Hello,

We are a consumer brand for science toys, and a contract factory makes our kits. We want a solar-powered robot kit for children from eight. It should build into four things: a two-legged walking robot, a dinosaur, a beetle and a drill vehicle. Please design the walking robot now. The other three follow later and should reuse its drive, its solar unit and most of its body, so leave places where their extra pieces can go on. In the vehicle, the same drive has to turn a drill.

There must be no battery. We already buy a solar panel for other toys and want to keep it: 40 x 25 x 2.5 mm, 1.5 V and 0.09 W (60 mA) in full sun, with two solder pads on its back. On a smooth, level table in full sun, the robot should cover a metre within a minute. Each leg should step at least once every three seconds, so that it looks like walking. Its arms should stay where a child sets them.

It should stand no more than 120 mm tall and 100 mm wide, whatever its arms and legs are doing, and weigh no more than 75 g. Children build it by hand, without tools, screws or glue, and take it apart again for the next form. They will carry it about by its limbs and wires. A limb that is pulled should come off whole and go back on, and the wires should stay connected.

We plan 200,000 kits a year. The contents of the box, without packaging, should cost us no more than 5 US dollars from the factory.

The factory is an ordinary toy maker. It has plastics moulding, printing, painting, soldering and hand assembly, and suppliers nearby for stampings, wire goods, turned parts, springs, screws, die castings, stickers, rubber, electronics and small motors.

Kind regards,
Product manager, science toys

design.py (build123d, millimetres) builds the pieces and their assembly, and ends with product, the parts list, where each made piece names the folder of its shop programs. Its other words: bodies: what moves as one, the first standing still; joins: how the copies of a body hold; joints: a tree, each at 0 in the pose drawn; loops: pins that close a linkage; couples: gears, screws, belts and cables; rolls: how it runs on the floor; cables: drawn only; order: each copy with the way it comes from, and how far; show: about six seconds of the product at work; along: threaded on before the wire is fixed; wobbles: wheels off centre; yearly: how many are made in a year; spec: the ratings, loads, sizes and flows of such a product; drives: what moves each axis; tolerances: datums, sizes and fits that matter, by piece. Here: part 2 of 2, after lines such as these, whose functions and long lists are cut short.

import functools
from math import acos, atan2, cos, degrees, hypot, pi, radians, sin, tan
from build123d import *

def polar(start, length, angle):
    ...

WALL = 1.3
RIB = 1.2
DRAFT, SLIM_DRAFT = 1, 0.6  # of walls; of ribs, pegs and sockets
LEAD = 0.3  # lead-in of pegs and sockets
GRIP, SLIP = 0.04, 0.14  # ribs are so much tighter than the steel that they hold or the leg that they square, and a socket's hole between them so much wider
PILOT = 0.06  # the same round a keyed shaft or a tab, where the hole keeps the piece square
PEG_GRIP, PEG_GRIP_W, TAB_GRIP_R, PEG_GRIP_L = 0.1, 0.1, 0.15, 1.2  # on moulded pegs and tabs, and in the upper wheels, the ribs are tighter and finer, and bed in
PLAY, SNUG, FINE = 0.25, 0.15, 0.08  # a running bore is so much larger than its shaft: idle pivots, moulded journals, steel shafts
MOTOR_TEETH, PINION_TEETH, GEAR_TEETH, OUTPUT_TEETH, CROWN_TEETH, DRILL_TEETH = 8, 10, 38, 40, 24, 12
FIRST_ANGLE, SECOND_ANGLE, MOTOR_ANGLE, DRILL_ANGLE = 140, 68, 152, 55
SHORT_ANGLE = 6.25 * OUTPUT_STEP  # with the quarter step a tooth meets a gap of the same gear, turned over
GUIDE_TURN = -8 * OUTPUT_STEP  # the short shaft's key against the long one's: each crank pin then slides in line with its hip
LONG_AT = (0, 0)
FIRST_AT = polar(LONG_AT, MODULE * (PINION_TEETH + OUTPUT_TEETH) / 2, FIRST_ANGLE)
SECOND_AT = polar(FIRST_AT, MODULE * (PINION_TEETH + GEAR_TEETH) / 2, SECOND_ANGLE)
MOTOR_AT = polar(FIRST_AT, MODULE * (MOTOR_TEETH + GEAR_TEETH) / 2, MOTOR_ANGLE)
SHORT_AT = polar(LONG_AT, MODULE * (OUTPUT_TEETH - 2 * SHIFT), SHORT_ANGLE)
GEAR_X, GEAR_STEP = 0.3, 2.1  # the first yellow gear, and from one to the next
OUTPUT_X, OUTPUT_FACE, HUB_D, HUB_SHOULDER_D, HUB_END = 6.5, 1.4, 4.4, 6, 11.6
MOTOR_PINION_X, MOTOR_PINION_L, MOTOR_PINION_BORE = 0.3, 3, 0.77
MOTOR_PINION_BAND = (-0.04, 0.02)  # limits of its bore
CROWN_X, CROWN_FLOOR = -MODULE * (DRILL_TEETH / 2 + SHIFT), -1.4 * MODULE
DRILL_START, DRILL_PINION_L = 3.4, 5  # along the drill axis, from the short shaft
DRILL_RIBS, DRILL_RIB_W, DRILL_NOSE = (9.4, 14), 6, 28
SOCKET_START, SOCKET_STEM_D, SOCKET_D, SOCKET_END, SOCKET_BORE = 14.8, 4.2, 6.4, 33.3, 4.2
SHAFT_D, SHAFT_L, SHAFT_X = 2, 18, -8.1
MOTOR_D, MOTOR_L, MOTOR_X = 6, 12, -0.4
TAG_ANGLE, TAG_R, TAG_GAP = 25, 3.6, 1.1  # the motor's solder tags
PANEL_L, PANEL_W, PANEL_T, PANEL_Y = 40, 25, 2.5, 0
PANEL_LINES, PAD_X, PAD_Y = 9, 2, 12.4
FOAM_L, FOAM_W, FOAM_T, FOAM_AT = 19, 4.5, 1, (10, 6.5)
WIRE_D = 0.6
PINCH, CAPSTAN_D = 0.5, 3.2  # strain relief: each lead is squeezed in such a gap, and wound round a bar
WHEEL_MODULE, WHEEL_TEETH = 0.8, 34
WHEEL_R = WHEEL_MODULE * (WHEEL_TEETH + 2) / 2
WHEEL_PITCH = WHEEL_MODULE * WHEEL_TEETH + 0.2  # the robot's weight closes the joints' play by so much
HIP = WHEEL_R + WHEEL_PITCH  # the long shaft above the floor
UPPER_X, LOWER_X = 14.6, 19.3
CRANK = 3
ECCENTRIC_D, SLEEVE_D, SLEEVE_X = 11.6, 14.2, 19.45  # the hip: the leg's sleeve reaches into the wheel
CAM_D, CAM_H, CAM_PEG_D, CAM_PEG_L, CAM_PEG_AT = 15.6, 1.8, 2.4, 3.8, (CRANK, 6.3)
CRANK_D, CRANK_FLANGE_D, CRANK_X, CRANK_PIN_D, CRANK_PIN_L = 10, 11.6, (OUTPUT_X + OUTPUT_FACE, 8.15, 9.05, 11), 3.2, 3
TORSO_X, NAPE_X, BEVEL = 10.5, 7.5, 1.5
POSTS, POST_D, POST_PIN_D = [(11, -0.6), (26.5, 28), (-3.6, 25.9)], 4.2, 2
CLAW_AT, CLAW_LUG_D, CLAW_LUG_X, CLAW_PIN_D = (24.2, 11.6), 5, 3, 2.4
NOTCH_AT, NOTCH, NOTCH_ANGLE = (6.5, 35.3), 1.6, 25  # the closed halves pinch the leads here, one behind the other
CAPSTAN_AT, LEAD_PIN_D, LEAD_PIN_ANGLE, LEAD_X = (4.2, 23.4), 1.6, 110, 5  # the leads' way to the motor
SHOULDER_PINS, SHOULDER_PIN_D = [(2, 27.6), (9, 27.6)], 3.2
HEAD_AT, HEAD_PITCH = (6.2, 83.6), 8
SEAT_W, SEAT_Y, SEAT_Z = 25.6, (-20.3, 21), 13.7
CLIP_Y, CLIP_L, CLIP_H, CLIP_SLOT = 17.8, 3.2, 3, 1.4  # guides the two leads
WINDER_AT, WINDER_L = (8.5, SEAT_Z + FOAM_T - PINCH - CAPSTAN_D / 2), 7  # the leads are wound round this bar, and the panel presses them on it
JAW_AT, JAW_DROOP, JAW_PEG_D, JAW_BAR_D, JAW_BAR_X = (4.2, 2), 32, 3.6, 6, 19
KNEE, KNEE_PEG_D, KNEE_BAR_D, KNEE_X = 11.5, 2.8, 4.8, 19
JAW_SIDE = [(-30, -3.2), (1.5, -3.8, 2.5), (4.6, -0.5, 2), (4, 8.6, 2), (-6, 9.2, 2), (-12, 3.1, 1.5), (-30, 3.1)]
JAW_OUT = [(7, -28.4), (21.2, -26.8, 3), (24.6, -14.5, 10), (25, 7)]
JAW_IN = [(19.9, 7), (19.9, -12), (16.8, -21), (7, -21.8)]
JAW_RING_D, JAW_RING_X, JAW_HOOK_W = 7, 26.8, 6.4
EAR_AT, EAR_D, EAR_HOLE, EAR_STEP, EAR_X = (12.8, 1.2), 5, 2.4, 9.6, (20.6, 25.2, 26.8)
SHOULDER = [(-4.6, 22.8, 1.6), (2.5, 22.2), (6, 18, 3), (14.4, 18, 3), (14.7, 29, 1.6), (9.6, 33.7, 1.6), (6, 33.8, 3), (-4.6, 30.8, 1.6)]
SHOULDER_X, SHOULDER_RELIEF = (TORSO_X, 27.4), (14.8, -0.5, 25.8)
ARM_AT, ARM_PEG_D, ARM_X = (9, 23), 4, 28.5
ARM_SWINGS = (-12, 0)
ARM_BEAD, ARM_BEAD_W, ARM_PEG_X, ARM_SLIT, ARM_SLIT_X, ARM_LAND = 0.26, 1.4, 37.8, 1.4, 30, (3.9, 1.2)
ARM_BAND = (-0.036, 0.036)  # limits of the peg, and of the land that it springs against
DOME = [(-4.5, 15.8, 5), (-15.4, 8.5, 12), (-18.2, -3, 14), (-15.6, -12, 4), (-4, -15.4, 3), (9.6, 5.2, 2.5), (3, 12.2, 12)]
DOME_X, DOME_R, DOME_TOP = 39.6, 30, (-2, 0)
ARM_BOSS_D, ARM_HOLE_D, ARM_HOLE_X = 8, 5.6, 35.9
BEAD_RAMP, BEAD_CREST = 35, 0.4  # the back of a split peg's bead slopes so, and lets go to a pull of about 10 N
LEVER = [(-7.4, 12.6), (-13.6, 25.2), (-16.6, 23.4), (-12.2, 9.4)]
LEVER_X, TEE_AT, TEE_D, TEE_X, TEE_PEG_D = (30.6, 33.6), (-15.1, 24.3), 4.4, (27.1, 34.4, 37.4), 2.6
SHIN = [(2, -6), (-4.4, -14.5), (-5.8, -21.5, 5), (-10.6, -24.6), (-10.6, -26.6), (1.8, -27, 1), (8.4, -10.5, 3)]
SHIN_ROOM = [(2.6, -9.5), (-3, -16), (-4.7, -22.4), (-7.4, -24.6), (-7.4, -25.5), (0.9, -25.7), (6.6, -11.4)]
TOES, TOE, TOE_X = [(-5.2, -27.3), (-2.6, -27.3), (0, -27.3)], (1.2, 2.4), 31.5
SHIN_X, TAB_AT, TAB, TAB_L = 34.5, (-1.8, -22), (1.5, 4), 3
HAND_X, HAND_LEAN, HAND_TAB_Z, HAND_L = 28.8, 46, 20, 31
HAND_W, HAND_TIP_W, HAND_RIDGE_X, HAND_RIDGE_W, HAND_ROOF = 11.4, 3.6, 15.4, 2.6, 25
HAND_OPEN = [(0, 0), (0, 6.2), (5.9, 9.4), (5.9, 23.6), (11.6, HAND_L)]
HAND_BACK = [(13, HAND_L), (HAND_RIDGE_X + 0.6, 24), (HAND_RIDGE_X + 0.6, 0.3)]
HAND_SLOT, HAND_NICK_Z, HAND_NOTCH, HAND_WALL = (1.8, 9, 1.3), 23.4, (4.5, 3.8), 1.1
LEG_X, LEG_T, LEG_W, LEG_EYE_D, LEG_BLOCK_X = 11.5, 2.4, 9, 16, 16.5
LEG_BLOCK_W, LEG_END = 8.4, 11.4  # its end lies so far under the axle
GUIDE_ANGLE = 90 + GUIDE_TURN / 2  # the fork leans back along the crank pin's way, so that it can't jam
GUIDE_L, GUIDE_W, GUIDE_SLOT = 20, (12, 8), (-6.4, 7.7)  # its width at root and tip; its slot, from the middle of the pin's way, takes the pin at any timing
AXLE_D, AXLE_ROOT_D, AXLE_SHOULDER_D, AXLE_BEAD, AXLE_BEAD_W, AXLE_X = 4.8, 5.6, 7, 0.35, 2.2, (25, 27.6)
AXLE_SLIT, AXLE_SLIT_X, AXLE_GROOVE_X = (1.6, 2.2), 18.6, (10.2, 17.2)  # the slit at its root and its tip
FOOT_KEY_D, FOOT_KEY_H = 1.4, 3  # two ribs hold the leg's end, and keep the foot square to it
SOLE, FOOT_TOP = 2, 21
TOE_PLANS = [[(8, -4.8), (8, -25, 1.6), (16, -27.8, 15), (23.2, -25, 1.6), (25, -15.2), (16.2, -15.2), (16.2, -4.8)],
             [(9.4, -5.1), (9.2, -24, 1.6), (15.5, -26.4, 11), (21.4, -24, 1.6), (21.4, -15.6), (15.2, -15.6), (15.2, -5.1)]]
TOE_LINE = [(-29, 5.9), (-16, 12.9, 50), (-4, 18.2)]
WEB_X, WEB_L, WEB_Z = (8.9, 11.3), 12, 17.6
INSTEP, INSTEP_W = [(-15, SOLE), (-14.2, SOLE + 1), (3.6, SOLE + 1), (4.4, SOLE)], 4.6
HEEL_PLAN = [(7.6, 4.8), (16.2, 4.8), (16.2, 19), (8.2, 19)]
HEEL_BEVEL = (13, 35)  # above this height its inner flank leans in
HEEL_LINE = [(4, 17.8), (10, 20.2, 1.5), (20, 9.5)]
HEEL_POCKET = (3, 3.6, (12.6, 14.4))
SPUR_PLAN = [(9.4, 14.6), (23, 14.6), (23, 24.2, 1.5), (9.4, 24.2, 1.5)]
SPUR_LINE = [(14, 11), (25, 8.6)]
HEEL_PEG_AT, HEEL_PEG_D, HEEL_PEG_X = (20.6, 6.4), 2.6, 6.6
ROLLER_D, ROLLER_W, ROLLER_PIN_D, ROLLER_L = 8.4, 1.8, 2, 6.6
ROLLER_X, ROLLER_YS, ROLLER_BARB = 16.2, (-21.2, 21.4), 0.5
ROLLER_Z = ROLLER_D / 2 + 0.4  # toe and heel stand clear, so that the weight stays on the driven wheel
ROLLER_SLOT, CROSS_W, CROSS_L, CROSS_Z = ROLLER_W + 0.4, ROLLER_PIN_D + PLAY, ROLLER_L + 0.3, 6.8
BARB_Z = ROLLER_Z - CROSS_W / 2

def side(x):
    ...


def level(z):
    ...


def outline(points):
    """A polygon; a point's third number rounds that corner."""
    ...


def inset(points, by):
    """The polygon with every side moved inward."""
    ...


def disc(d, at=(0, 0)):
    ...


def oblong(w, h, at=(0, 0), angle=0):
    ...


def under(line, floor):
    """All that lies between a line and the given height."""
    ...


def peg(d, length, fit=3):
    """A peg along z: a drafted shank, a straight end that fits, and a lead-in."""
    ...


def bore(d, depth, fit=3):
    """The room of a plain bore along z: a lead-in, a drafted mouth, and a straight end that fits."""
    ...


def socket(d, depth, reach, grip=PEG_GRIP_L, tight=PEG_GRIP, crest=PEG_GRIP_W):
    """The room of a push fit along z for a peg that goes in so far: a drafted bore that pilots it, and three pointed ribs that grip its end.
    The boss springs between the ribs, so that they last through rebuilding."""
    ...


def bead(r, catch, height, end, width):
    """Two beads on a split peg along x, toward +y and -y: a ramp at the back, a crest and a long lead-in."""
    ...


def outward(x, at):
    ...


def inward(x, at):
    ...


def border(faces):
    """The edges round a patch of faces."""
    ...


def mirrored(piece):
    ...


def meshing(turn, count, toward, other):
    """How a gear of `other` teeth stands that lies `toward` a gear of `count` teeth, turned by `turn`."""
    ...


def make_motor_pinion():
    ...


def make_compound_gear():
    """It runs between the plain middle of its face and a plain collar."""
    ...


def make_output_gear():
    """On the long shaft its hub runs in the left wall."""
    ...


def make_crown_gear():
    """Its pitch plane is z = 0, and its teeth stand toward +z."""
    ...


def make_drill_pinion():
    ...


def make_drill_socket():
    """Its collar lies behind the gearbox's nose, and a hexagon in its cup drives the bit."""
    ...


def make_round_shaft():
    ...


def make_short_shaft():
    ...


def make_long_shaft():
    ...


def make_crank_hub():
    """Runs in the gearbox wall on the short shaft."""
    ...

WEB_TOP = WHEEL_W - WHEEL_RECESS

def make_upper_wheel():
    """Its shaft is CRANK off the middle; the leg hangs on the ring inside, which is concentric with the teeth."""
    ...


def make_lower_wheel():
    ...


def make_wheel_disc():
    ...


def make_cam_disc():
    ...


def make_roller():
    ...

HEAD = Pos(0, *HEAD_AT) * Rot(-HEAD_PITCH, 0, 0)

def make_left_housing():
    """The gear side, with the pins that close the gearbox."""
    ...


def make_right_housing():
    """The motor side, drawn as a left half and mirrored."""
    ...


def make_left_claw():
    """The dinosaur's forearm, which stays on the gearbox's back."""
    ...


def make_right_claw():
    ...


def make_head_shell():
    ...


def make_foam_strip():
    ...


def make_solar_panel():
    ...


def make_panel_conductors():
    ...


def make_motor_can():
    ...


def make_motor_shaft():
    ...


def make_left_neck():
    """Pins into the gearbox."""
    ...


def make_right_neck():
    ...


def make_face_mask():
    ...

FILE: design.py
def jaw_body(wall):
    """Along y from its pivot, less so much wall; it is open toward the head."""
    tip, top = JAW_OUT[0], JAW_OUT[-1][0]
    plan = [(0, tip[1] - 0.8), *JAW_OUT[1:], (0, JAW_OUT[-1][1])]
    with BuildPart() as part:
        extrude(side(tip[0] - 1) * outline(inset(JAW_SIDE, wall)), top, taper=SLIM_DRAFT)
        extrude(outline(inset(plan, wall)), 12, both=True, mode=Mode.INTERSECT)
    return part.part


def jaw_inside():
    """What lies between the jaw's rim and the head."""
    rim, tip = JAW_IN[0][0], JAW_IN[-1][0]
    return outline([(rim, 50), *JAW_IN[1:], (tip, -50), (-20, -50), (-20, 50)])


@functools.cache
def jaw_shell():
    corner, tip = JAW_IN[2:]
    with BuildPart() as part:
        add(jaw_body(0))
        outside = part.faces().filter_by(lambda f: abs(f.normal_at().Z) < 1e-4 and f.normal_at().X > 0.018)
        fillet([e for e in border(outside) if e.center().X > tip[0]], 0.8)
        with BuildPart(mode=Mode.SUBTRACT):
            add(jaw_body(RIB))
            extrude(outline([(tip[0] - 2, tip[1] - 1), (30, tip[1] - 1.4), (30, corner[1] + 0.3), (tip[0] - 2, corner[1] - 0.2)]), 12, both=True, mode=Mode.SUBTRACT)
        extrude(jaw_inside(), 12, both=True, mode=Mode.SUBTRACT)
        extrude(side(KNEE_X) * disc(KNEE_PEG_D + 2.2, (-KNEE, -0.1)), 4.6, taper=-DRAFT)
        add(outward(KNEE_X, (-KNEE, 0)) * socket(KNEE_PEG_D, 3.6, 3), mode=Mode.SUBTRACT)
    return part.part


def make_left_jaw():
    """With the ring that it hinges on as the dinosaur's jaw, and the ear for that form's link."""
    top = JAW_OUT[-1][0]
    with BuildPart() as part:
        add(jaw_shell())
        extrude(side(top - 1) * disc(JAW_RING_D), JAW_RING_X - top + 1)
        extrude(side(JAW_IN[0][0]) * outline([(3.2, -1.2), (EAR_STEP + 0.6, -1.2), (EAR_STEP + 0.6, 3.6), (3.2, 5.4)]), RIB + 0.4)
        extrude(level(EAR_AT[1]) * outline([(EAR_X[0], EAR_STEP - 0.7), (EAR_X[2], EAR_STEP - 0.5), (EAR_X[2], EAR_STEP + 0.9), (EAR_X[0], EAR_STEP + 0.7)]), EAR_D / 2 - 0.2, both=True)
        extrude(side(EAR_X[1]) * disc(EAR_D, EAR_AT), EAR_X[2] - EAR_X[1])
        extrude(side(EAR_X[1]) * oblong(3, EAR_D - 0.4, (EAR_AT[0] - 1.5, EAR_AT[1])), EAR_X[2] - EAR_X[1])
        extrude(side(EAR_X[1]) * disc(EAR_HOLE, EAR_AT), EAR_X[2] - EAR_X[1], mode=Mode.SUBTRACT)
        add(outward(top - 2, (0, 0)) * bore(JAW_PEG_D + PLAY, JAW_RING_X - top + 2), mode=Mode.SUBTRACT)
    return part.part


def make_right_jaw():
    """With a hook in place of the ring."""
    with BuildPart() as part:
        add(jaw_shell())
        extrude(side(JAW_IN[0][0]) * outline([(-2.4, -2.1, 2), (8, -2.1), (8, JAW_HOOK_W - 2.1), (-2.4, JAW_HOOK_W - 2.1, 3)]), 6, taper=-DRAFT, mode=Mode.SUBTRACT)
    return mirrored(part.part)


# ---- Shoulders and arms


def shoulder_body(wall):
    with BuildPart() as part:
        extrude(side(SHOULDER_X[0]) * outline(inset(SHOULDER, wall)), SHOULDER_X[1] - SHOULDER_X[0] - wall, taper=DRAFT)
    return part.part


def shoulder_relief():
    """Room for the leg's guide."""
    return side(SHOULDER_X[0]) * oblong(20, 20, (SHOULDER_RELIEF[1] + 10, SHOULDER_RELIEF[2] - 10))


def bead_window(way):
    """The room under a bead of the arm's peg; it runs through the shoulder's end wall."""
    flat = (ARM_PEG_D ** 2 - ARM_BEAD_W ** 2) ** 0.5 / 2
    top = ARM_HOLE_X - (ARM_PEG_D / 2 - flat) / tan(radians(BEAD_RAMP))
    with BuildPart() as part:
        extrude(side(top) * oblong(1, ARM_BEAD_W, (ARM_AT[0] + way * (flat + 0.5), ARM_AT[1])), SHOULDER_X[1] - RIB - top, taper=-SLIM_DRAFT)
    return part.part


@functools.cache
def make_left_shoulder():
    end, root = SHOULDER_X[1], ARM_SLIT_X + ARM_SLIT / 2
    with BuildPart() as part:
        add(shoulder_body(0))
        fillet(part.faces().sort_by(Axis.X)[-1].edges(), 0.6)
        add(shoulder_body(RIB), mode=Mode.SUBTRACT)
        extrude(shoulder_relief(), SHOULDER_RELIEF[0] - SHOULDER_X[0], mode=Mode.SUBTRACT)
        for at in SHOULDER_PINS:
            add(inward(end - RIB, at) * peg(SHOULDER_PIN_D, end - RIB - TORSO_X + 3))
        extrude(side(end) * disc(ARM_BOSS_D, ARM_AT), ARM_X - 0.1 - end)
        add(outward(ARM_X - 0.1, ARM_AT) * peg(ARM_PEG_D, ARM_PEG_X - ARM_X + 0.1, 10))
        for way in (1, -1):
            add(bead_window(way), mode=Mode.SUBTRACT)
        add(Pos(0, *ARM_AT) * bead(ARM_PEG_D / 2 - 0.2, ARM_HOLE_X - 0.2, ARM_BEAD + 0.2, ARM_PEG_X, ARM_BEAD_W))  # keeps the arm on until it is pulled
        extrude(side(root) * oblong(ARM_SLIT, 6, ARM_AT), 10, taper=-SLIM_DRAFT, mode=Mode.SUBTRACT)
        extrude(level(ARM_AT[1]) * disc(ARM_SLIT, (root, ARM_AT[0])), 3, both=True, mode=Mode.SUBTRACT)
    return part.part


def make_right_shoulder():
    return mirrored(make_left_shoulder())


def dome_body(wall):
    with BuildPart() as part:
        extrude(side(ARM_X) * outline(inset(DOME, wall)), DOME_X - ARM_X + 1, taper=2 * DRAFT)
        with Locations((DOME_X - DOME_R, *DOME_TOP)):
            Sphere(DOME_R - wall, rotation=(0, 0, 180), mode=Mode.INTERSECT)
    return part.part


def shin_room():
    with BuildPart() as part:
        extrude(side(ARM_X) * outline(SHIN_ROOM), SHIN_X - ARM_X - WALL, taper=DRAFT)
    return part.part


@functools.cache
def make_left_arm():
    """The dinosaur's leg: domed thigh, lever with its T, shin and claw."""
    middle = sum(LEVER_X) / 2
    with BuildPart() as part:
        add(dome_body(0))
        fillet(part.faces().filter_by(GeomType.SPHERE)[0].edges(), 1.6)
        with BuildPart() as shin:
            extrude(side(ARM_X) * outline(SHIN), SHIN_X - ARM_X, taper=DRAFT)
            chamfer(shin.faces().sort_by(Axis.X)[-1].edges(), 0.6)
        for at in TOES:  # the dinosaur's foot plugs on here
            extrude(side(ARM_X) * oblong(*TOE, at), TOE_X - ARM_X)
        extrude(side(LEVER_X[0]) * outline(LEVER), LEVER_X[1] - LEVER_X[0])
        for end in TEE_X[:2]:
            extrude(side(middle) * disc(TEE_D, TEE_AT), end - middle, taper=DRAFT)
        add(outward(TEE_X[1], TEE_AT) * peg(TEE_PEG_D, TEE_X[2] - TEE_X[1]))
        extrude(side(TEE_X[0]) * disc(TEE_D - 2, TEE_AT), 4, taper=DRAFT, mode=Mode.SUBTRACT)
        add(dome_body(WALL), mode=Mode.SUBTRACT)
        add(shin_room(), mode=Mode.SUBTRACT)
        extrude(side(ARM_X) * disc(ARM_BOSS_D - 0.4), DOME_X - 0.9 - ARM_X, taper=-DRAFT)
        extrude(side(ARM_HOLE_X) * disc(ARM_HOLE_D), DOME_X - ARM_HOLE_X, taper=-DRAFT, mode=Mode.SUBTRACT)
        add(outward(ARM_X, (0, 0)) * bore(ARM_PEG_D + SNUG, ARM_HOLE_X - ARM_LAND[1] - ARM_X), mode=Mode.SUBTRACT)
        extrude(side(ARM_X) * disc(ARM_LAND[0]), ARM_HOLE_X - ARM_X, mode=Mode.SUBTRACT)  # the peg's prongs spring against this land, and keep the arm where it is set
        extrude(side(SHIN_X) * oblong(*TAB, TAB_AT, -HAND_LEAN), TAB_L)
        chamfer(part.faces().filter_by(lambda f: abs(f.center().X - SHIN_X - TAB_L) < 0.01 and f.center().Z < TAB_AT[1] + 1)[0].edges(), LEAD)
    return part.part


def make_right_arm():
    return mirrored(make_left_arm())


def hand_body(wall):
    """A wedge under a pitched roof, less so much wall."""
    plan = [(-HAND_W / 2, -1), (HAND_W / 2, -1), (HAND_TIP_W / 2, HAND_L + 1), (-HAND_TIP_W / 2, HAND_L + 1)]
    if wall:
        end = HAND_TAB_Z - 2.2 - wall
        half = [HAND_W / 2 - (HAND_W - HAND_TIP_W) / 2 * (z + 1) / (HAND_L + 2) - wall for z in (wall, end)]
        plan = [(-half[0], wall), (half[0], wall), (half[1], end), (-half[1], end)]
    eaves = HAND_RIDGE_W / 2 + (HAND_RIDGE_X + 2) * tan(radians(HAND_ROOF))
    roof = [(-2, -eaves), (HAND_RIDGE_X, -HAND_RIDGE_W / 2), (HAND_RIDGE_X, HAND_RIDGE_W / 2), (-2, eaves)]
    with BuildPart() as part:
        extrude(side(0) * outline(plan), HAND_RIDGE_X + 1, taper=DRAFT)
        extrude(level(-1) * outline(inset(roof, wall)), HAND_L + 2, mode=Mode.INTERSECT)
    return part.part


def hand_notch():
    depth, width = HAND_NOTCH
    return level(-1) * outline([(-1, -width / 2 - 0.1), (depth, -width / 2, 0.8), (depth, width / 2, 0.8), (-1, width / 2 + 0.1)])


def make_hand():
    """The beetle's leg: a hollow wedge with a socket for the arm's tab."""
    rim, across = HAND_OPEN[2][0], (TAB[0] - PEG_GRIP) / 2 + TAB_GRIP_R
    with BuildSketch() as slot:
        with Locations((0, HAND_TAB_Z)):
            Rectangle(TAB[0] + PILOT, TAB[1] + PILOT)
            with Locations((across, TAB[1] / 4), (across, -TAB[1] / 4), (-across, 0)):
                Circle(TAB_GRIP_R, mode=Mode.SUBTRACT)
    with BuildPart() as part:
        add(hand_body(0))
        extrude(Plane.XZ * outline(HAND_OPEN + HAND_BACK), 8, both=True, mode=Mode.INTERSECT)
        for way in (1, -1):  # lugs that carry it as a fin of the drill
            extrude(side(0) * oblong(2, 3.2, (way * (HAND_W / 2 - 1.05), 3.8), way * 6.7), RIB)
        add(hand_body(HAND_WALL), mode=Mode.SUBTRACT)
        extrude(side(rim) * slot.sketch, TAB_L, mode=Mode.SUBTRACT)
        extrude(side(rim + TAB_L) * oblong(TAB[0] - 0.2, TAB[1] - 0.2, (0, HAND_TAB_Z)), 4.5, taper=DRAFT, mode=Mode.SUBTRACT)
        extrude(side(rim) * oblong(TAB[0], 3, (0, HAND_TAB_Z + 4.8)), 7, taper=DRAFT, mode=Mode.SUBTRACT)
        extrude(side(HAND_RIDGE_X - 2) * oblong(HAND_SLOT[2], HAND_SLOT[1] - HAND_SLOT[0], (0, sum(HAND_SLOT[:2]) / 2)), 3, mode=Mode.SUBTRACT)
        extrude(side(HAND_RIDGE_X - 1) * oblong(6, 1, (0, HAND_NICK_Z)), 2, mode=Mode.SUBTRACT)
        extrude(hand_notch(), 3, mode=Mode.SUBTRACT)
    return part.part


# ---- Legs and feet


@functools.cache
def make_left_leg():
    """Its sleeve runs on the upper wheel's eccentric."""
    (root, tip), (low, high) = GUIDE_W, GUIDE_SLOT
    fork = Pos(*SHORT_AT) * Rot(0, 0, GUIDE_ANGLE) * Pos(high, 0)
    slot, foot, face = CRANK_PIN_D + PLAY, -WHEEL_PITCH - LEG_END, LEG_X + LEG_T
    top, bottom = -WHEEL_R - 0.8, -WHEEL_PITCH - LEG_BLOCK_W / 2
    eye, mouth = ((ECCENTRIC_D + SNUG) / 2 + (x - HUB_END - LEAD) * tan(radians(SLIM_DRAFT)) for x in (LEG_X, SLEEVE_X - LEAD))
    with BuildPart() as part:
        with BuildSketch(side(LEG_X)):
            Circle(LEG_EYE_D / 2)
            add(outline([(-LEG_W / 2, 0), (-LEG_W / 2, foot, 0.8), (LEG_W / 2, foot, 0.8), (LEG_W / 2, 0)]))
            add(fork * outline([(-GUIDE_L, -root / 2), (0, -tip / 2, 1), (0, tip / 2, 1), (-GUIDE_L, root / 2)]))
            with Locations(fork):
                SlotCenterToCenter(2 * (high - low), slot, mode=Mode.SUBTRACT)
        extrude(amount=LEG_T)
        with BuildSketch(side(LEG_X)):
            with Locations(fork):
                SlotCenterToCenter(2 * (high - low), slot + 2 * LEAD)
        extrude(amount=2 * LEAD, taper=45, mode=Mode.SUBTRACT)
        extrude(side(SLEEVE_X) * disc(SLEEVE_D), face - SLEEVE_X, taper=-DRAFT)
        revolve(outline([(LEG_X, 0), (LEG_X, eye), (SLEEVE_X - LEAD, mouth), (SLEEVE_X, mouth + LEAD), (SLEEVE_X, 0)]), Axis.X, mode=Mode.SUBTRACT)
        extrude(side(face) * oblong(LEG_BLOCK_W, top - bottom, (0, (top + bottom) / 2)), LEG_BLOCK_X - face, taper=2 * DRAFT)
        extrude(side(LEG_BLOCK_X) * oblong(LEG_BLOCK_W - 2 * RIB, top + WHEEL_PITCH - 5.4, (0, (top - WHEEL_PITCH) / 2 + 1.5)), LEG_X + WALL - LEG_BLOCK_X, taper=2 * DRAFT, mode=Mode.SUBTRACT)
        add(outward(LEG_X, (0, -WHEEL_PITCH)) * socket(AXLE_ROOT_D, LEG_BLOCK_X - LEG_X, LEG_BLOCK_X - LEG_X), mode=Mode.SUBTRACT)
    return part.part


def make_right_leg():
    return mirrored(make_left_leg())


def lowered(line, by):
    return [(y, z - by * 1.15, *r) for y, z, *r in line]


def top_rim(block):
    return border(block.faces().filter_by(lambda f: f.normal_at().Z > 0.5))


def foot_blocks(wall):
    """Toe, heel and spur, less so much wall; they are open below."""
    with BuildPart() as toe:
        loft([level(z) * outline(inset(plan, wall)) for z, plan in zip((SOLE, FOOT_TOP), TOE_PLANS)], ruled=True)
        extrude(side(0) * under(lowered(TOE_LINE, wall), 0), 30, mode=Mode.INTERSECT)
        if not wall:
            fillet(top_rim(toe.part), 0.7)
    blocks = [toe.part]
    for plan, line in ((HEEL_PLAN, HEEL_LINE), (SPUR_PLAN, SPUR_LINE)):
        with BuildPart() as block:
            extrude(level(SOLE) * outline(inset(plan, wall)), FOOT_TOP - SOLE, taper=2 * DRAFT)
            extrude(side(0) * under(lowered(line, wall), 0), 30, mode=Mode.INTERSECT)
            if not wall:
                fillet(top_rim(block.part), 0.6)
            if plan is HEEL_PLAN:
                start = (plan[0][0] + 0.5 + wall * 1.2, HEEL_BEVEL[0])
                ends = [polar(start, reach, 90 - HEEL_BEVEL[1]) for reach in (-5, 12)]
                extrude(Plane.XZ * outline([*ends, (0, ends[1][1])]), -30, mode=Mode.SUBTRACT)
        blocks.append(block.part)
    return blocks


def roller_windows(y):
    """The cross in the top of the foot: the roller's slot, and the windows over the barbs."""
    with BuildPart() as part:
        extrude(level(BARB_Z) * oblong(CROSS_L, CROSS_W, (ROLLER_X, y)), 13, taper=-SLIM_DRAFT)
        extrude(level(CROSS_Z) * oblong(ROLLER_SLOT + 2.3, 6, (ROLLER_X, y)), -CROSS_Z, taper=-SLIM_DRAFT, mode=Mode.SUBTRACT)
        extrude(level(SOLE) * oblong(ROLLER_SLOT, ROLLER_D + 0.6, (ROLLER_X, y)), 14, taper=-SLIM_DRAFT)
    return part.part


def instep():
    """The inner wall's lower edge steps up between toe and heel."""
    return side(TOE_PLANS[0][0][0] - 1) * under(INSTEP, 0)


def axle():
    """Along x: a shoulder and a seat for the leg, and a split end whose beads keep the wheel on until it is pulled."""
    (catch, end), (root, tip), r = AXLE_X, AXLE_SLIT, AXLE_D / 2
    start, slit = WEB_X[1] - 0.5, AXLE_SLIT_X + root / 2
    with BuildPart() as part:
        revolve(outline([(start, 0), (start, AXLE_SHOULDER_D / 2), (LEG_X, AXLE_SHOULDER_D / 2), (LEG_X, AXLE_ROOT_D / 2), (LEG_BLOCK_X - LEAD, AXLE_ROOT_D / 2),
                         (LEG_BLOCK_X + 0.1, r), (end - 2 * LEAD, r), (end, r - 2 * LEAD), (end, 0)]), Axis.X)
        add(bead(r - 0.07, catch - 0.1, AXLE_BEAD + 0.07, end, AXLE_BEAD_W))
        extrude(outline([(slit, -root / 2), (end, -tip / 2), (end, tip / 2), (slit, root / 2)]) + disc(root, (slit, 0)), AXLE_D, both=True, mode=Mode.SUBTRACT)
    return part.part


@functools.cache
def make_left_foot():
    blocks = foot_blocks(0)
    with BuildPart() as part:
        add(blocks)
        extrude(level(SOLE) * oblong(WEB_X[1] - WEB_X[0], WEB_L, (sum(WEB_X) / 2, 0)), WEB_Z - SOLE, taper=SLIM_DRAFT)
        add(inward(SPUR_PLAN[0][0] + 0.6, HEEL_PEG_AT) * peg(HEEL_PEG_D, SPUR_PLAN[0][0] + 0.6 - HEEL_PEG_X, 4))
        add(foot_blocks(RIB), mode=Mode.SUBTRACT)
        extrude(level(SPUR_LINE[0][1]) * oblong(*HEEL_POCKET), FOOT_TOP, taper=-DRAFT, mode=Mode.SUBTRACT)
        for y, block in zip(ROLLER_YS, blocks[::2]):  # the rollers' seats and barbs
            with BuildPart():
                extrude(level(SOLE) * oblong(ROLLER_SLOT + 2, 5.6, (ROLLER_X, y)), 12, taper=-SLIM_DRAFT)
                for way in (1, -1):
                    extrude(level(SOLE) * oblong(1, ROLLER_PIN_D, (ROLLER_X + way * (CROSS_L / 2 + 0.45), y)), 12, taper=-SLIM_DRAFT)
                add(Pos(0, 0, -0.6) * block, mode=Mode.INTERSECT)
            add(roller_windows(y), mode=Mode.SUBTRACT)
            extrude(side(ROLLER_X) * outline([(y - CROSS_W / 2, 0), (y + CROSS_W / 2, 0), (y + CROSS_W / 2, ROLLER_Z + CROSS_W / 2, 1.1), (y - CROSS_W / 2, ROLLER_Z + CROSS_W / 2, 1.1)]), CROSS_L / 2 - 0.5, both=True, mode=Mode.SUBTRACT)
            for way in (1, -1):
                wall, nose = ROLLER_X + way * CROSS_L / 2, ROLLER_X + way * (ROLLER_L / 2 - ROLLER_BARB)
                extrude(Plane.XZ.offset(-y) * outline([(wall, SOLE), (nose, BARB_Z - 0.2), (nose, BARB_Z), (wall + way * 0.3, BARB_Z)]), ROLLER_PIN_D / 2, both=True)
        add(Pos(0, 0, WHEEL_R) * axle())
        extrude(level(WHEEL_R) * oblong(AXLE_GROOVE_X[1] - AXLE_GROOVE_X[0], AXLE_SLIT[0], (sum(AXLE_GROOVE_X) / 2, 0)), AXLE_D, taper=-DRAFT, mode=Mode.SUBTRACT)  # cores the root
        for way in (1, -1):
            extrude(level(SOLE) * disc(FOOT_KEY_D, (LEG_X + LEG_T / 2 + 0.4, way * (LEG_W + FOOT_KEY_D - GRIP) / 2)), FOOT_KEY_H)
        extrude(instep(), INSTEP_W, mode=Mode.SUBTRACT)
    return part.part


def make_right_foot():
    return mirrored(make_left_foot())


# ---- Places. The long shaft's key is uppermost and the arrows meet: the left hip is then forward, the right one back.


def up(at):
    return (at[0], at[1] + HIP)


def spun(plane, turn):
    return plane.location * Rot(0, 0, turn)


THIRD_TURN = meshing(SHORT_ANGLE, OUTPUT_TEETH, FIRST_ANGLE, PINION_TEETH)
SECOND_TURN = meshing(THIRD_TURN, GEAR_TEETH, SECOND_ANGLE, PINION_TEETH)
FIRST_TURN = meshing(SECOND_TURN, GEAR_TEETH, SECOND_ANGLE + 180, PINION_TEETH)
MOTOR_TURN = meshing(FIRST_TURN, GEAR_TEETH, MOTOR_ANGLE, MOTOR_TEETH)
DRILL_TURN = (180 / CROWN_TEETH + GUIDE_TURN - DRILL_ANGLE) * CROWN_TEETH / DRILL_TEETH
WHEEL_TURN = meshing(0, WHEEL_TEETH, 270, WHEEL_TEETH)
DRILL_WAY = (0, *polar((0, 0), 1, DRILL_ANGLE))
DRILL = Plane((0, *up(SHORT_AT)), x_dir=(1, 0, 0), z_dir=DRILL_WAY)
BODY = Pos(0, 0, HIP)
JAW = HEAD * Pos(0, *JAW_AT) * Rot(JAW_DROOP, 0, 0)
PANEL = HEAD * Pos(0, PANEL_Y, SEAT_Z + FOAM_T)
MOTOR = spun(outward(MOTOR_X, up(MOTOR_AT)), TAG_ANGLE)
ARMS = [Pos(0, *up(ARM_AT)) * Rot(swing, 0, 0) for swing in ARM_SWINGS]
HANDS = [arm * Pos(0, *TAB_AT) * Rot(-HAND_LEAN, 0, 0) * Rot(0, 0, turn) * Pos(HAND_X, 0, -HAND_TAB_Z) for arm, turn in zip(ARMS, (0, 180))]
UPPER = [spun(outward(UPPER_X, (-CRANK, HIP)), 0), spun(inward(-UPPER_X, (CRANK, HIP)), 180)]
LOWER = [spun(outward(LOWER_X, (-CRANK, WHEEL_R)), WHEEL_TURN), spun(inward(-LOWER_X, (CRANK, WHEEL_R)), -WHEEL_TURN)]
ROLLERS = [(way * ROLLER_X, y - way * CRANK, ROLLER_Z) for way in (1, -1) for y in ROLLER_YS]

if __name__ == "__main__":
    compound_gear, output_gear, round_shaft, crank_hub = make_compound_gear(), make_output_gear(), make_round_shaft(), make_crank_hub()
    upper_wheel, lower_wheel, wheel_disc, cam_disc = make_upper_wheel(), make_lower_wheel(), make_wheel_disc(), make_cam_disc()
    roller, hand, foam_strip = make_roller(), make_hand(), make_foam_strip()
    assembly = Compound(children=[
        BODY * make_right_housing(),  # Right housing-1
        BODY * make_left_housing(),  # Left housing-1
        MOTOR * make_motor_can(),  # Motor can-1
        MOTOR * make_motor_shaft(),  # Motor shaft-1
        spun(outward(MOTOR_PINION_X, up(MOTOR_AT)), MOTOR_TURN) * make_motor_pinion(),  # Motor pinion-1
        *[spun(outward(SHAFT_X, up(at)), 0) * round_shaft for at in (FIRST_AT, SECOND_AT)],  # Round shaft
        spun(DRILL.offset(DRILL_START), 0) * round_shaft,  # Round shaft-3
        spun(outward(GEAR_X, up(FIRST_AT)), FIRST_TURN) * compound_gear,  # Compound gear-1
        spun(outward(GEAR_X + GEAR_STEP, up(SECOND_AT)), SECOND_TURN) * compound_gear,  # Compound gear-2
        spun(outward(GEAR_X + 2 * GEAR_STEP, up(FIRST_AT)), THIRD_TURN) * compound_gear,  # Compound gear-3
        spun(outward(0, up(LONG_AT)), 0) * make_long_shaft(),  # Long shaft-1

        spun(outward(OUTPUT_X, up(LONG_AT)), 0) * output_gear,  # Output gear-1
        spun(outward(0, up(SHORT_AT)), GUIDE_TURN) * make_short_shaft(),  # Short shaft-1
        spun(inward(OUTPUT_X + OUTPUT_FACE, up(SHORT_AT)), 180 - GUIDE_TURN) * output_gear,  # Output gear-2
        spun(outward(CROWN_X, up(SHORT_AT)), GUIDE_TURN) * make_crown_gear(),  # Crown gear-1
        spun(DRILL.offset(DRILL_START), DRILL_TURN) * make_drill_pinion(),  # Drill pinion-1
        spun(DRILL.offset(SOCKET_START), 0) * make_drill_socket(),  # Drill socket-1
        spun(outward(0, up(SHORT_AT)), GUIDE_TURN) * crank_hub,  # Crank hub-1
        spun(inward(0, up(SHORT_AT)), 180 - GUIDE_TURN) * crank_hub,  # Crank hub-2
        Pos(0, *up(CLAW_AT)) * make_left_claw(),  # Left claw-1
        Pos(0, *up(CLAW_AT)) * make_right_claw(),  # Right claw-1
        HEAD * make_left_neck(),  # Left neck-1
        HEAD * make_right_neck(),  # Right neck-1
        HEAD * make_face_mask(),  # Face mask-1
        HEAD * make_head_shell(),  # Head shell-1
        *[HEAD * Pos(way * FOAM_AT[0], FOAM_AT[1], SEAT_Z) * foam_strip for way in (1, -1)],  # Foam strip
        PANEL * make_solar_panel(),  # Solar panel-1
        PANEL * make_panel_conductors(),  # Panel conductors-1
        JAW * make_left_jaw(),  # Left jaw-1
        JAW * make_right_jaw(),  # Right jaw-1
        BODY * make_left_shoulder(),  # Left shoulder-1
        BODY * make_right_shoulder(),  # Right shoulder-1
        ARMS[0] * make_left_arm(),  # Left arm-1
        ARMS[1] * make_right_arm(),  # Right arm-1
        *[place * hand for place in HANDS],  # Hand
        *[place * upper_wheel for place in UPPER],  # Upper wheel
        *[place * Pos(CRANK, 0, WEB_TOP + CAM_H) * cam_disc for place in UPPER],  # Cam disc
        Pos(0, -CRANK, HIP) * make_left_leg(),  # Left leg-1
        Pos(0, CRANK, HIP) * make_right_leg(),  # Right leg-1
        Pos(0, -CRANK, 0) * make_left_foot(),  # Left foot-1
        Pos(0, CRANK, 0) * make_right_foot(),  # Right foot-1
        *[place * lower_wheel for place in LOWER],  # Lower wheel
        *[place * Pos(0, 0, WEB_TOP) * wheel_disc for place in LOWER],  # Wheel disc
        *[spun(outward(x, at), 0) * roller for x, *at in ROLLERS],  # Roller
    ])

GREEN, WHITE = "#a8d426 plastic", "#f0eee6 plastic"
SMOKE, DEEP_SMOKE = "#4a4642 clear plastic", "#5c5853 translucent plastic"  # one tinted resin: thin walls, thick and toothed pieces
MOTOR_UNIT = "coreless motor 6 x 12, shaft 0.8, 1.5 V 40 mA, 8000 rpm"
PANEL_UNIT = "small solar panel 1.5 V 0.09 W, 40 x 25 x 2.5, epoxy"
# The motor gives 0.04 mN m at 40 mA, and 0.07 stalled on the panel's 65 mA; through 274 : 1 at 60 % that is, in N m:
RUNNING_TORQUE, STALL_TORQUE = 0.0065, 0.0115
X, LEFT, RIGHT = (1, 0, 0), [1, 0, 0], [-1, 0, 0]
HEAD_UP, HEAD_FRONT = (tuple((Rot(-HEAD_PITCH, 0, 0) * Pos(*way)).position) for way in ((0, 0, 1), (0, -1, 0)))
SIDES = [("left", "Left", 1, 1), ("right", "Right", 2, -1)]


def made(material, finish, *names):
    return {name: {"folder": name.lower().replace(" ", "_"), "material": material, "finish": finish} for name in names}


def hinge(name, on, moves, at, axis=X, **more):
    return {"name": name, "type": "hinge", "on": on, "moves": moves, "at": list(at), "axis": list(axis), **more}


def put(copy, way, travel):
    return {"put": [copy], "from": list(way), "travel": travel}


def in_head(at, way):
    return ["frame", list((HEAD * Pos(*at)).position), list((Rot(-HEAD_PITCH, 0, 0) * Pos(*way)).position)]


def in_gearbox(x, at, heading):
    return ["frame", [x, *up(at)], [0, *polar((0, 0), 1, heading)]]


def lead(way):
    """From a pad of the panel one and a half times round the head's bar, through its clip and in a loop to the gearbox's notch;
    inside once round the post, behind the pin, and along the motor to its tag."""
    tag = (MOTOR * Pos(TAG_R, way * TAG_GAP / 2, 0.3 - MOTOR_L)).position
    lane, clip_z, loop, coil = way * WIRE_D / 2, SEAT_Z - WALL - CLIP_H / 2, 2.2, (CAPSTAN_D + WIRE_D) / 2
    notch, through = polar(NOTCH_AT, way * (WIRE_D + 0.1) / 2, NOTCH_ANGLE), NOTCH_ANGLE - 90
    deep = way * (WIRE_D + 0.1) / 2 - LEAD_X
    return [in_head((way * PAD_X, PANEL_Y + PAD_Y, SEAT_Z + FOAM_T - 0.1), (0, -1, -0.1)),
            *[in_head((way * (PAD_X - k / 4), *polar(WINDER_AT, coil - 0.04, 90 + 90 * k)), (0, *polar((0, 0), 1, 180 + 90 * k))) for k in range(7)],
            in_head((lane, CLIP_Y - CLIP_L / 2, clip_z), (0, 1, 0)),
            in_head((lane, CLIP_Y + CLIP_L / 2, clip_z), (0, 1, 0)),
            in_head((lane, CLIP_Y + CLIP_L / 2 + loop, clip_z - loop), (0, 0, -1)),
            in_head((lane, CLIP_Y + CLIP_L / 2, clip_z - 2 * loop), (0, -1, 0)),
            in_gearbox(2 * lane, (NOTCH_AT[0] + 2, NOTCH_AT[1] + 7.5), 200),
            in_gearbox(0, polar(notch, -2, through), through),
            in_gearbox(0, polar(notch, 1.5, through), through),
            *[in_gearbox(deep + (6 - k) * 0.36, polar(CAPSTAN_AT, coil + 0.05, -90 * k), -90 - 90 * k) for k in range(6)],
            in_gearbox(deep, polar(SECOND_AT, (POST_D + PINCH) / 2 - 0.04, LEAD_PIN_ANGLE), LEAD_PIN_ANGLE + 90),
            in_gearbox(deep, polar((tag.Y, tag.Z - HIP), 2.4, TAG_ANGLE), TAG_ANGLE + 185),
            ["frame", [deep - 3, tag.Y, tag.Z], RIGHT],
            ["frame", list(tag), RIGHT]]


product = {
    "name": "Four-in-one solar robot, built as the biped",
    "yearly": 200000,
    "pieces": {
        **made("ABS", GREEN, "Head shell", "Face mask", "Left jaw", "Right jaw", "Left shoulder", "Right shoulder", "Left arm", "Right arm", "Hand",
               "Left foot", "Right foot", "Roller", "Left claw", "Right claw", "Drill socket"),
        **made("PVC", GREEN, "Wheel disc", "Cam disc"),
        **made("ABS", SMOKE, "Left housing", "Right housing"),
        **made("ABS", DEEP_SMOKE, "Left neck", "Right neck", "Crank hub", "Left leg", "Right leg", "Upper wheel", "Lower wheel"),
        **made("acetal (POM)", WHITE, "Motor pinion", "Drill pinion", "Output gear"),
        **made("acetal (POM)", "#f5b81c plastic", "Compound gear"),
        **made("acetal (POM)", "#e2401c plastic", "Crown gear"),
        **made("mild steel S235", "nickel", "Round shaft"),
        **made("cold-heading steel C10C", "nickel", "Short shaft", "Long shaft"),
        **made("foam", "white foam", "Foam strip"),
        "Motor can": {"bought": MOTOR_UNIT, "material": "steel, nickel plated", "finish": "nickel", "grams": 1.4},
        "Motor shaft": {"bought": MOTOR_UNIT, "material": "stainless steel", "finish": "steel", "grams": 0.05},
        "Solar panel": {"bought": PANEL_UNIT, "material": "silicon and epoxy on FR4", "finish": "#14161f plastic", "grams": 3.6},
        "Panel conductors": {"bought": PANEL_UNIT, "material": "tinned copper", "finish": "tin", "grams": 0.1},  # potted in the panel, and one part with it
    },
    "bodies": {
        "frame": ["Right housing-1"],
        "rotor": ["Motor shaft-1", "Motor pinion-1"],
        "first gear": ["Compound gear-1"], "second gear": ["Compound gear-2"], "third gear": ["Compound gear-3"],
        "crankshaft": ["Long shaft-1", "Output gear-1", "Upper wheel-1", "Upper wheel-2", "Cam disc-1", "Cam disc-2"],
        "guide shaft": ["Short shaft-1", "Output gear-2", "Crown gear-1", "Crank hub-1", "Crank hub-2"],
        "drill shaft": ["Round shaft-3", "Drill pinion-1", "Drill socket-1"],
        **{f"{s} leg": [f"{S} leg-1", f"{S} foot-1"] for s, S, n, way in SIDES},
        **{f"{s} lower wheel": [f"Lower wheel-{n}", f"Wheel disc-{n}"] for s, S, n, way in SIDES},
        **{f"{s} arm": [f"{S} arm-1", f"Hand-{n}"] for s, S, n, way in SIDES},
        **{f"roller {k}": [f"Roller-{k}"] for k in (1, 2, 3, 4)},
    },
    "joins": [
        *[[a, b, "press"] for a, b in [
            ("Left housing-1", "Right housing-1"), ("Motor can-1", "Right housing-1"),
            ("Motor shaft-1", "Motor pinion-1"), ("Long shaft-1", "Output gear-1"), ("Short shaft-1", "Output gear-2"), ("Short shaft-1", "Crown gear-1"),
            ("Round shaft-3", "Drill pinion-1"), ("Round shaft-3", "Drill socket-1")]],
        *[join for s, S, n, way in SIDES for join in [
            ["Short shaft-1", f"Crank hub-{n}", "press"], ["Long shaft-1", f"Upper wheel-{n}", "press"],
            [f"{S} claw-1", f"{S} housing-1", "press"], [f"{S} neck-1", f"{S} housing-1", "press"], [f"{S} shoulder-1", f"{S} housing-1", "press"],
            [f"{S} neck-1", "Head shell-1", "press"], [f"{S} neck-1", "Face mask-1", "press"], [f"{S} neck-1", f"{S} jaw-1", "press"],
            [f"{S} arm-1", f"Hand-{n}", "press"], [f"{S} foot-1", f"{S} leg-1", "press"],
            [f"{S} shoulder-1", f"{S} arm-1", "snap"], [f"{S} foot-1", f"Lower wheel-{n}", "snap"], [f"{S} foot-1", f"Roller-{2 * n - 1}", "snap"], [f"{S} foot-1", f"Roller-{2 * n}", "snap"],
            [f"Foam strip-{n}", "Head shell-1", "glue"], [f"Foam strip-{n}", "Solar panel-1", "glue"],  # double-sided tape
            [f"Cam disc-{n}", f"Upper wheel-{n}", "glue"], [f"Wheel disc-{n}", f"Lower wheel-{n}", "glue"]]],  # self-adhesive
    ],
    "joints": [
        hinge("walk", "frame", "crankshaft", (0, *up(LONG_AT))),
        hinge("third gear", "frame", "third gear", (GEAR_X + 2 * GEAR_STEP, *up(FIRST_AT))),
        hinge("second gear", "frame", "second gear", (GEAR_X + GEAR_STEP, *up(SECOND_AT))),
        hinge("first gear", "frame", "first gear", (GEAR_X, *up(FIRST_AT))),
        hinge("motor", "frame", "rotor", (MOTOR_X, *up(MOTOR_AT))),
        hinge("guide crank", "frame", "guide shaft", (0, *up(SHORT_AT))),
        hinge("drill", "frame", "drill shaft", DRILL.offset(DRILL_RIBS[0]).origin, DRILL_WAY),
        *[joint for s, S, n, way in SIDES for joint in [
            hinge(f"{s} hip", "crankshaft", f"{s} leg", (way * (LEG_X + LEG_T / 2), -way * CRANK, HIP)),
            hinge(f"{s} wheel", f"{s} leg", f"{s} lower wheel", (way * LOWER_X, -way * CRANK, WHEEL_R)),
            hinge(f"{s} toe roller", f"{s} leg", f"roller {2 * n - 1}", ROLLERS[2 * n - 2]),
            hinge(f"{s} heel roller", f"{s} leg", f"roller {2 * n}", ROLLERS[2 * n - 1]),
            hinge(f"{s} shoulder", "frame", f"{s} arm", (way * ARM_X, *up(ARM_AT)), holds_by=[f"{S} shoulder-1", f"{S} arm-1"])]],
    ],
    "loops": [{"type": "slot", "between": [f"{s} leg", "guide shaft"], "at": [way * (LEG_X + LEG_T / 2), *polar(up(SHORT_AT), -way * CRANK, GUIDE_TURN)], "axis": X, "along": [0, *polar((0, 0), 1, GUIDE_ANGLE)]}
              for s, S, n, way in SIDES],
    "couples": [
        {"follows": "third gear", "drive": "walk", "ratio": -OUTPUT_TEETH / PINION_TEETH, "between": ["Compound gear-3", "Output gear-1"]},
        {"follows": "second gear", "drive": "third gear", "ratio": -GEAR_TEETH / PINION_TEETH, "between": ["Compound gear-2", "Compound gear-3"]},
        {"follows": "first gear", "drive": "second gear", "ratio": -GEAR_TEETH / PINION_TEETH, "between": ["Compound gear-1", "Compound gear-2"]},
        {"follows": "motor", "drive": "first gear", "ratio": -GEAR_TEETH / MOTOR_TEETH, "between": ["Motor pinion-1", "Compound gear-1"]},
        {"follows": "guide crank", "drive": "walk", "ratio": -1, "between": ["Output gear-2", "Output gear-1"]},
        {"follows": "drill", "drive": "guide crank", "ratio": CROWN_TEETH / DRILL_TEETH, "between": ["Drill pinion-1", "Crown gear-1"]},
        *[{"follows": f"{s} wheel", "drive": "walk", "ratio": -1, "between": [f"Lower wheel-{n}", f"Upper wheel-{n}"]} for s, S, n, way in SIDES],
    ],
    # The motor's 8000 rpm is 29 steps a minute with each leg.
    "drives": [{"joint": "walk", "by": ["Motor can-1", "Motor shaft-1"], "rated": RUNNING_TORQUE, "peak": STALL_TORQUE, "speed": 175, "brake": False}],
    "rolls": {"along": [0, -1, 0], "driven_by": "left wheel", "wobbles": True,
              "wheels": [wheel for s, S, n, way in SIDES for wheel in [[f"{s} wheel", f"Lower wheel-{n}"], [f"{s} toe roller", f"Roller-{2 * n - 1}"], [f"{s} heel roller", f"Roller-{2 * n}"]]]},
    # One rail: the panel, 1.5 V and 60 mA in full sun, feeds the motor (40 mA) by the red and the black lead.
    # There is no cell, switch, driver, brake or sensor: shade stops the robot.
    "cables": [{"d": WIRE_D, "finish": colour, "through": lead(way)} for colour, way in (("red plastic", -1), ("black plastic", 1))],
    "order": [
        # Motor and panel come wired together, and the motor drops through the head before the panel is stuck down; two groups here
        {"group": "motor", "steps": [{"put": ["Motor can-1", "Motor shaft-1"]}, put("Motor pinion-1", LEFT, 6)]},
        {"group": "solar module", "steps": [{"put": ["Head shell-1"]}, {"put": ["Foam strip-1", "Foam strip-2"], "from": HEAD_UP, "travel": 10},
                                            {"put": ["Solar panel-1", "Panel conductors-1"], "from": HEAD_UP, "travel": 10}]},
        {"put": ["Right housing-1"]},
        put("Crank hub-2", LEFT, 20),
        put("@motor", LEFT, 20),
        {"put": ["Round shaft-1", "Round shaft-2"], "from": LEFT, "travel": 15},
        *[put(f"Compound gear-{k}", LEFT, 12) for k in (1, 2, 3)],
        # The factory presses the output gears home against their shafts' shoulders; the builder does so with the crown gear
        {"group": "long geared shaft", "steps": [{"put": ["Long shaft-1"]}, put("Output gear-1", LEFT, 14)]},
        put("@long geared shaft", LEFT, 32),
        {"group": "short geared shaft", "steps": [{"put": ["Short shaft-1"]}, put("Output gear-2", LEFT, 10), put("Crown gear-1", RIGHT, 10)]},
        {"put": ["@short geared shaft"], "path": [[3.4, 0, 0], [0, 1.2, 0], [20, 0, 0]]},  # past the second gear, then into its hub, arrow to arrow
        put("Crank hub-1", LEFT, 10),
        {"group": "drill shaft", "steps": [{"put": ["Round shaft-3"]}, put("Drill pinion-1", [-v for v in DRILL_WAY], 8), put("Drill socket-1", DRILL_WAY, 8)]},
        {"put": ["@drill shaft"], "path": [[3.2, 0, 0], [6 * v for v in DRILL_WAY], [16, 0, 0]]},  # its pinion is tucked under the output gear
        put("Left housing-1", LEFT, 22),
        *[put(f"{S} {piece}-1", (way, 0, 0), 8) for piece in ("claw", "neck") for s, S, n, way in SIDES],
        put("Face mask-1", HEAD_FRONT, 20),
        put("@solar module", HEAD_UP, 15),
        *[step for s, S, n, way in SIDES for step in [
            put(f"{S} jaw-1", (way, 0, 0), 22),
            {"group": f"{s} leg", "steps": [
                {"put": [f"{S} foot-1"]}, {"put": [f"Roller-{2 * n - 1}", f"Roller-{2 * n}"], "from": [0, 0, -1], "travel": 10},
                put(f"{S} leg-1", (way, 0, 0), 18), put(f"Upper wheel-{n}", (way, 0, 0), 20), put(f"Lower wheel-{n}", (way, 0, 0), 14),
                put(f"Cam disc-{n}", (way, 0, 0), 8), put(f"Wheel disc-{n}", (way, 0, 0), 5)]},
            put(f"@{s} leg", (way, 0, 0), 20),
            put(f"{S} shoulder-1", (way, 0, 0), 22),
            {"group": f"{s} arm", "steps": [{"put": [f"{S} arm-1"]}, put(f"Hand-{n}", (way, 0, 0), 14)]},
            put(f"@{s} arm", (way, 0, 0), 12)]],
    ],
    "tolerances": {
        "Motor pinion": {"features": [{"at": [0, 0, MOTOR_PINION_L / 2], "d": MOTOR_PINION_BORE, "size": MOTOR_PINION_BAND}]},
        **{f"{S} {piece}": {"features": [{"at": [way * (ARM_HOLE_X - ARM_LAND[1] / 2), *at], "d": d, "size": ARM_BAND}]}
           for s, S, n, way in SIDES for piece, at, d in (("shoulder", ARM_AT, ARM_PEG_D), ("arm", (0, 0), ARM_LAND[0]))},
    },
    "show": [{"move": {"left shoulder": -35, "right shoulder": 25}, "seconds": 1},
             {"move": {"walk": -720}, "seconds": 4.1, "steady": True},
             {"move": {"left shoulder": 0, "right shoulder": 0}, "seconds": 1}],
    "spec": {"size": [None, None, 100], "grams": 55, "volts": 1.5, "watts": 0.09, "loads": [{"joint": "walk", "newton_metres": STALL_TORQUE}]},
}
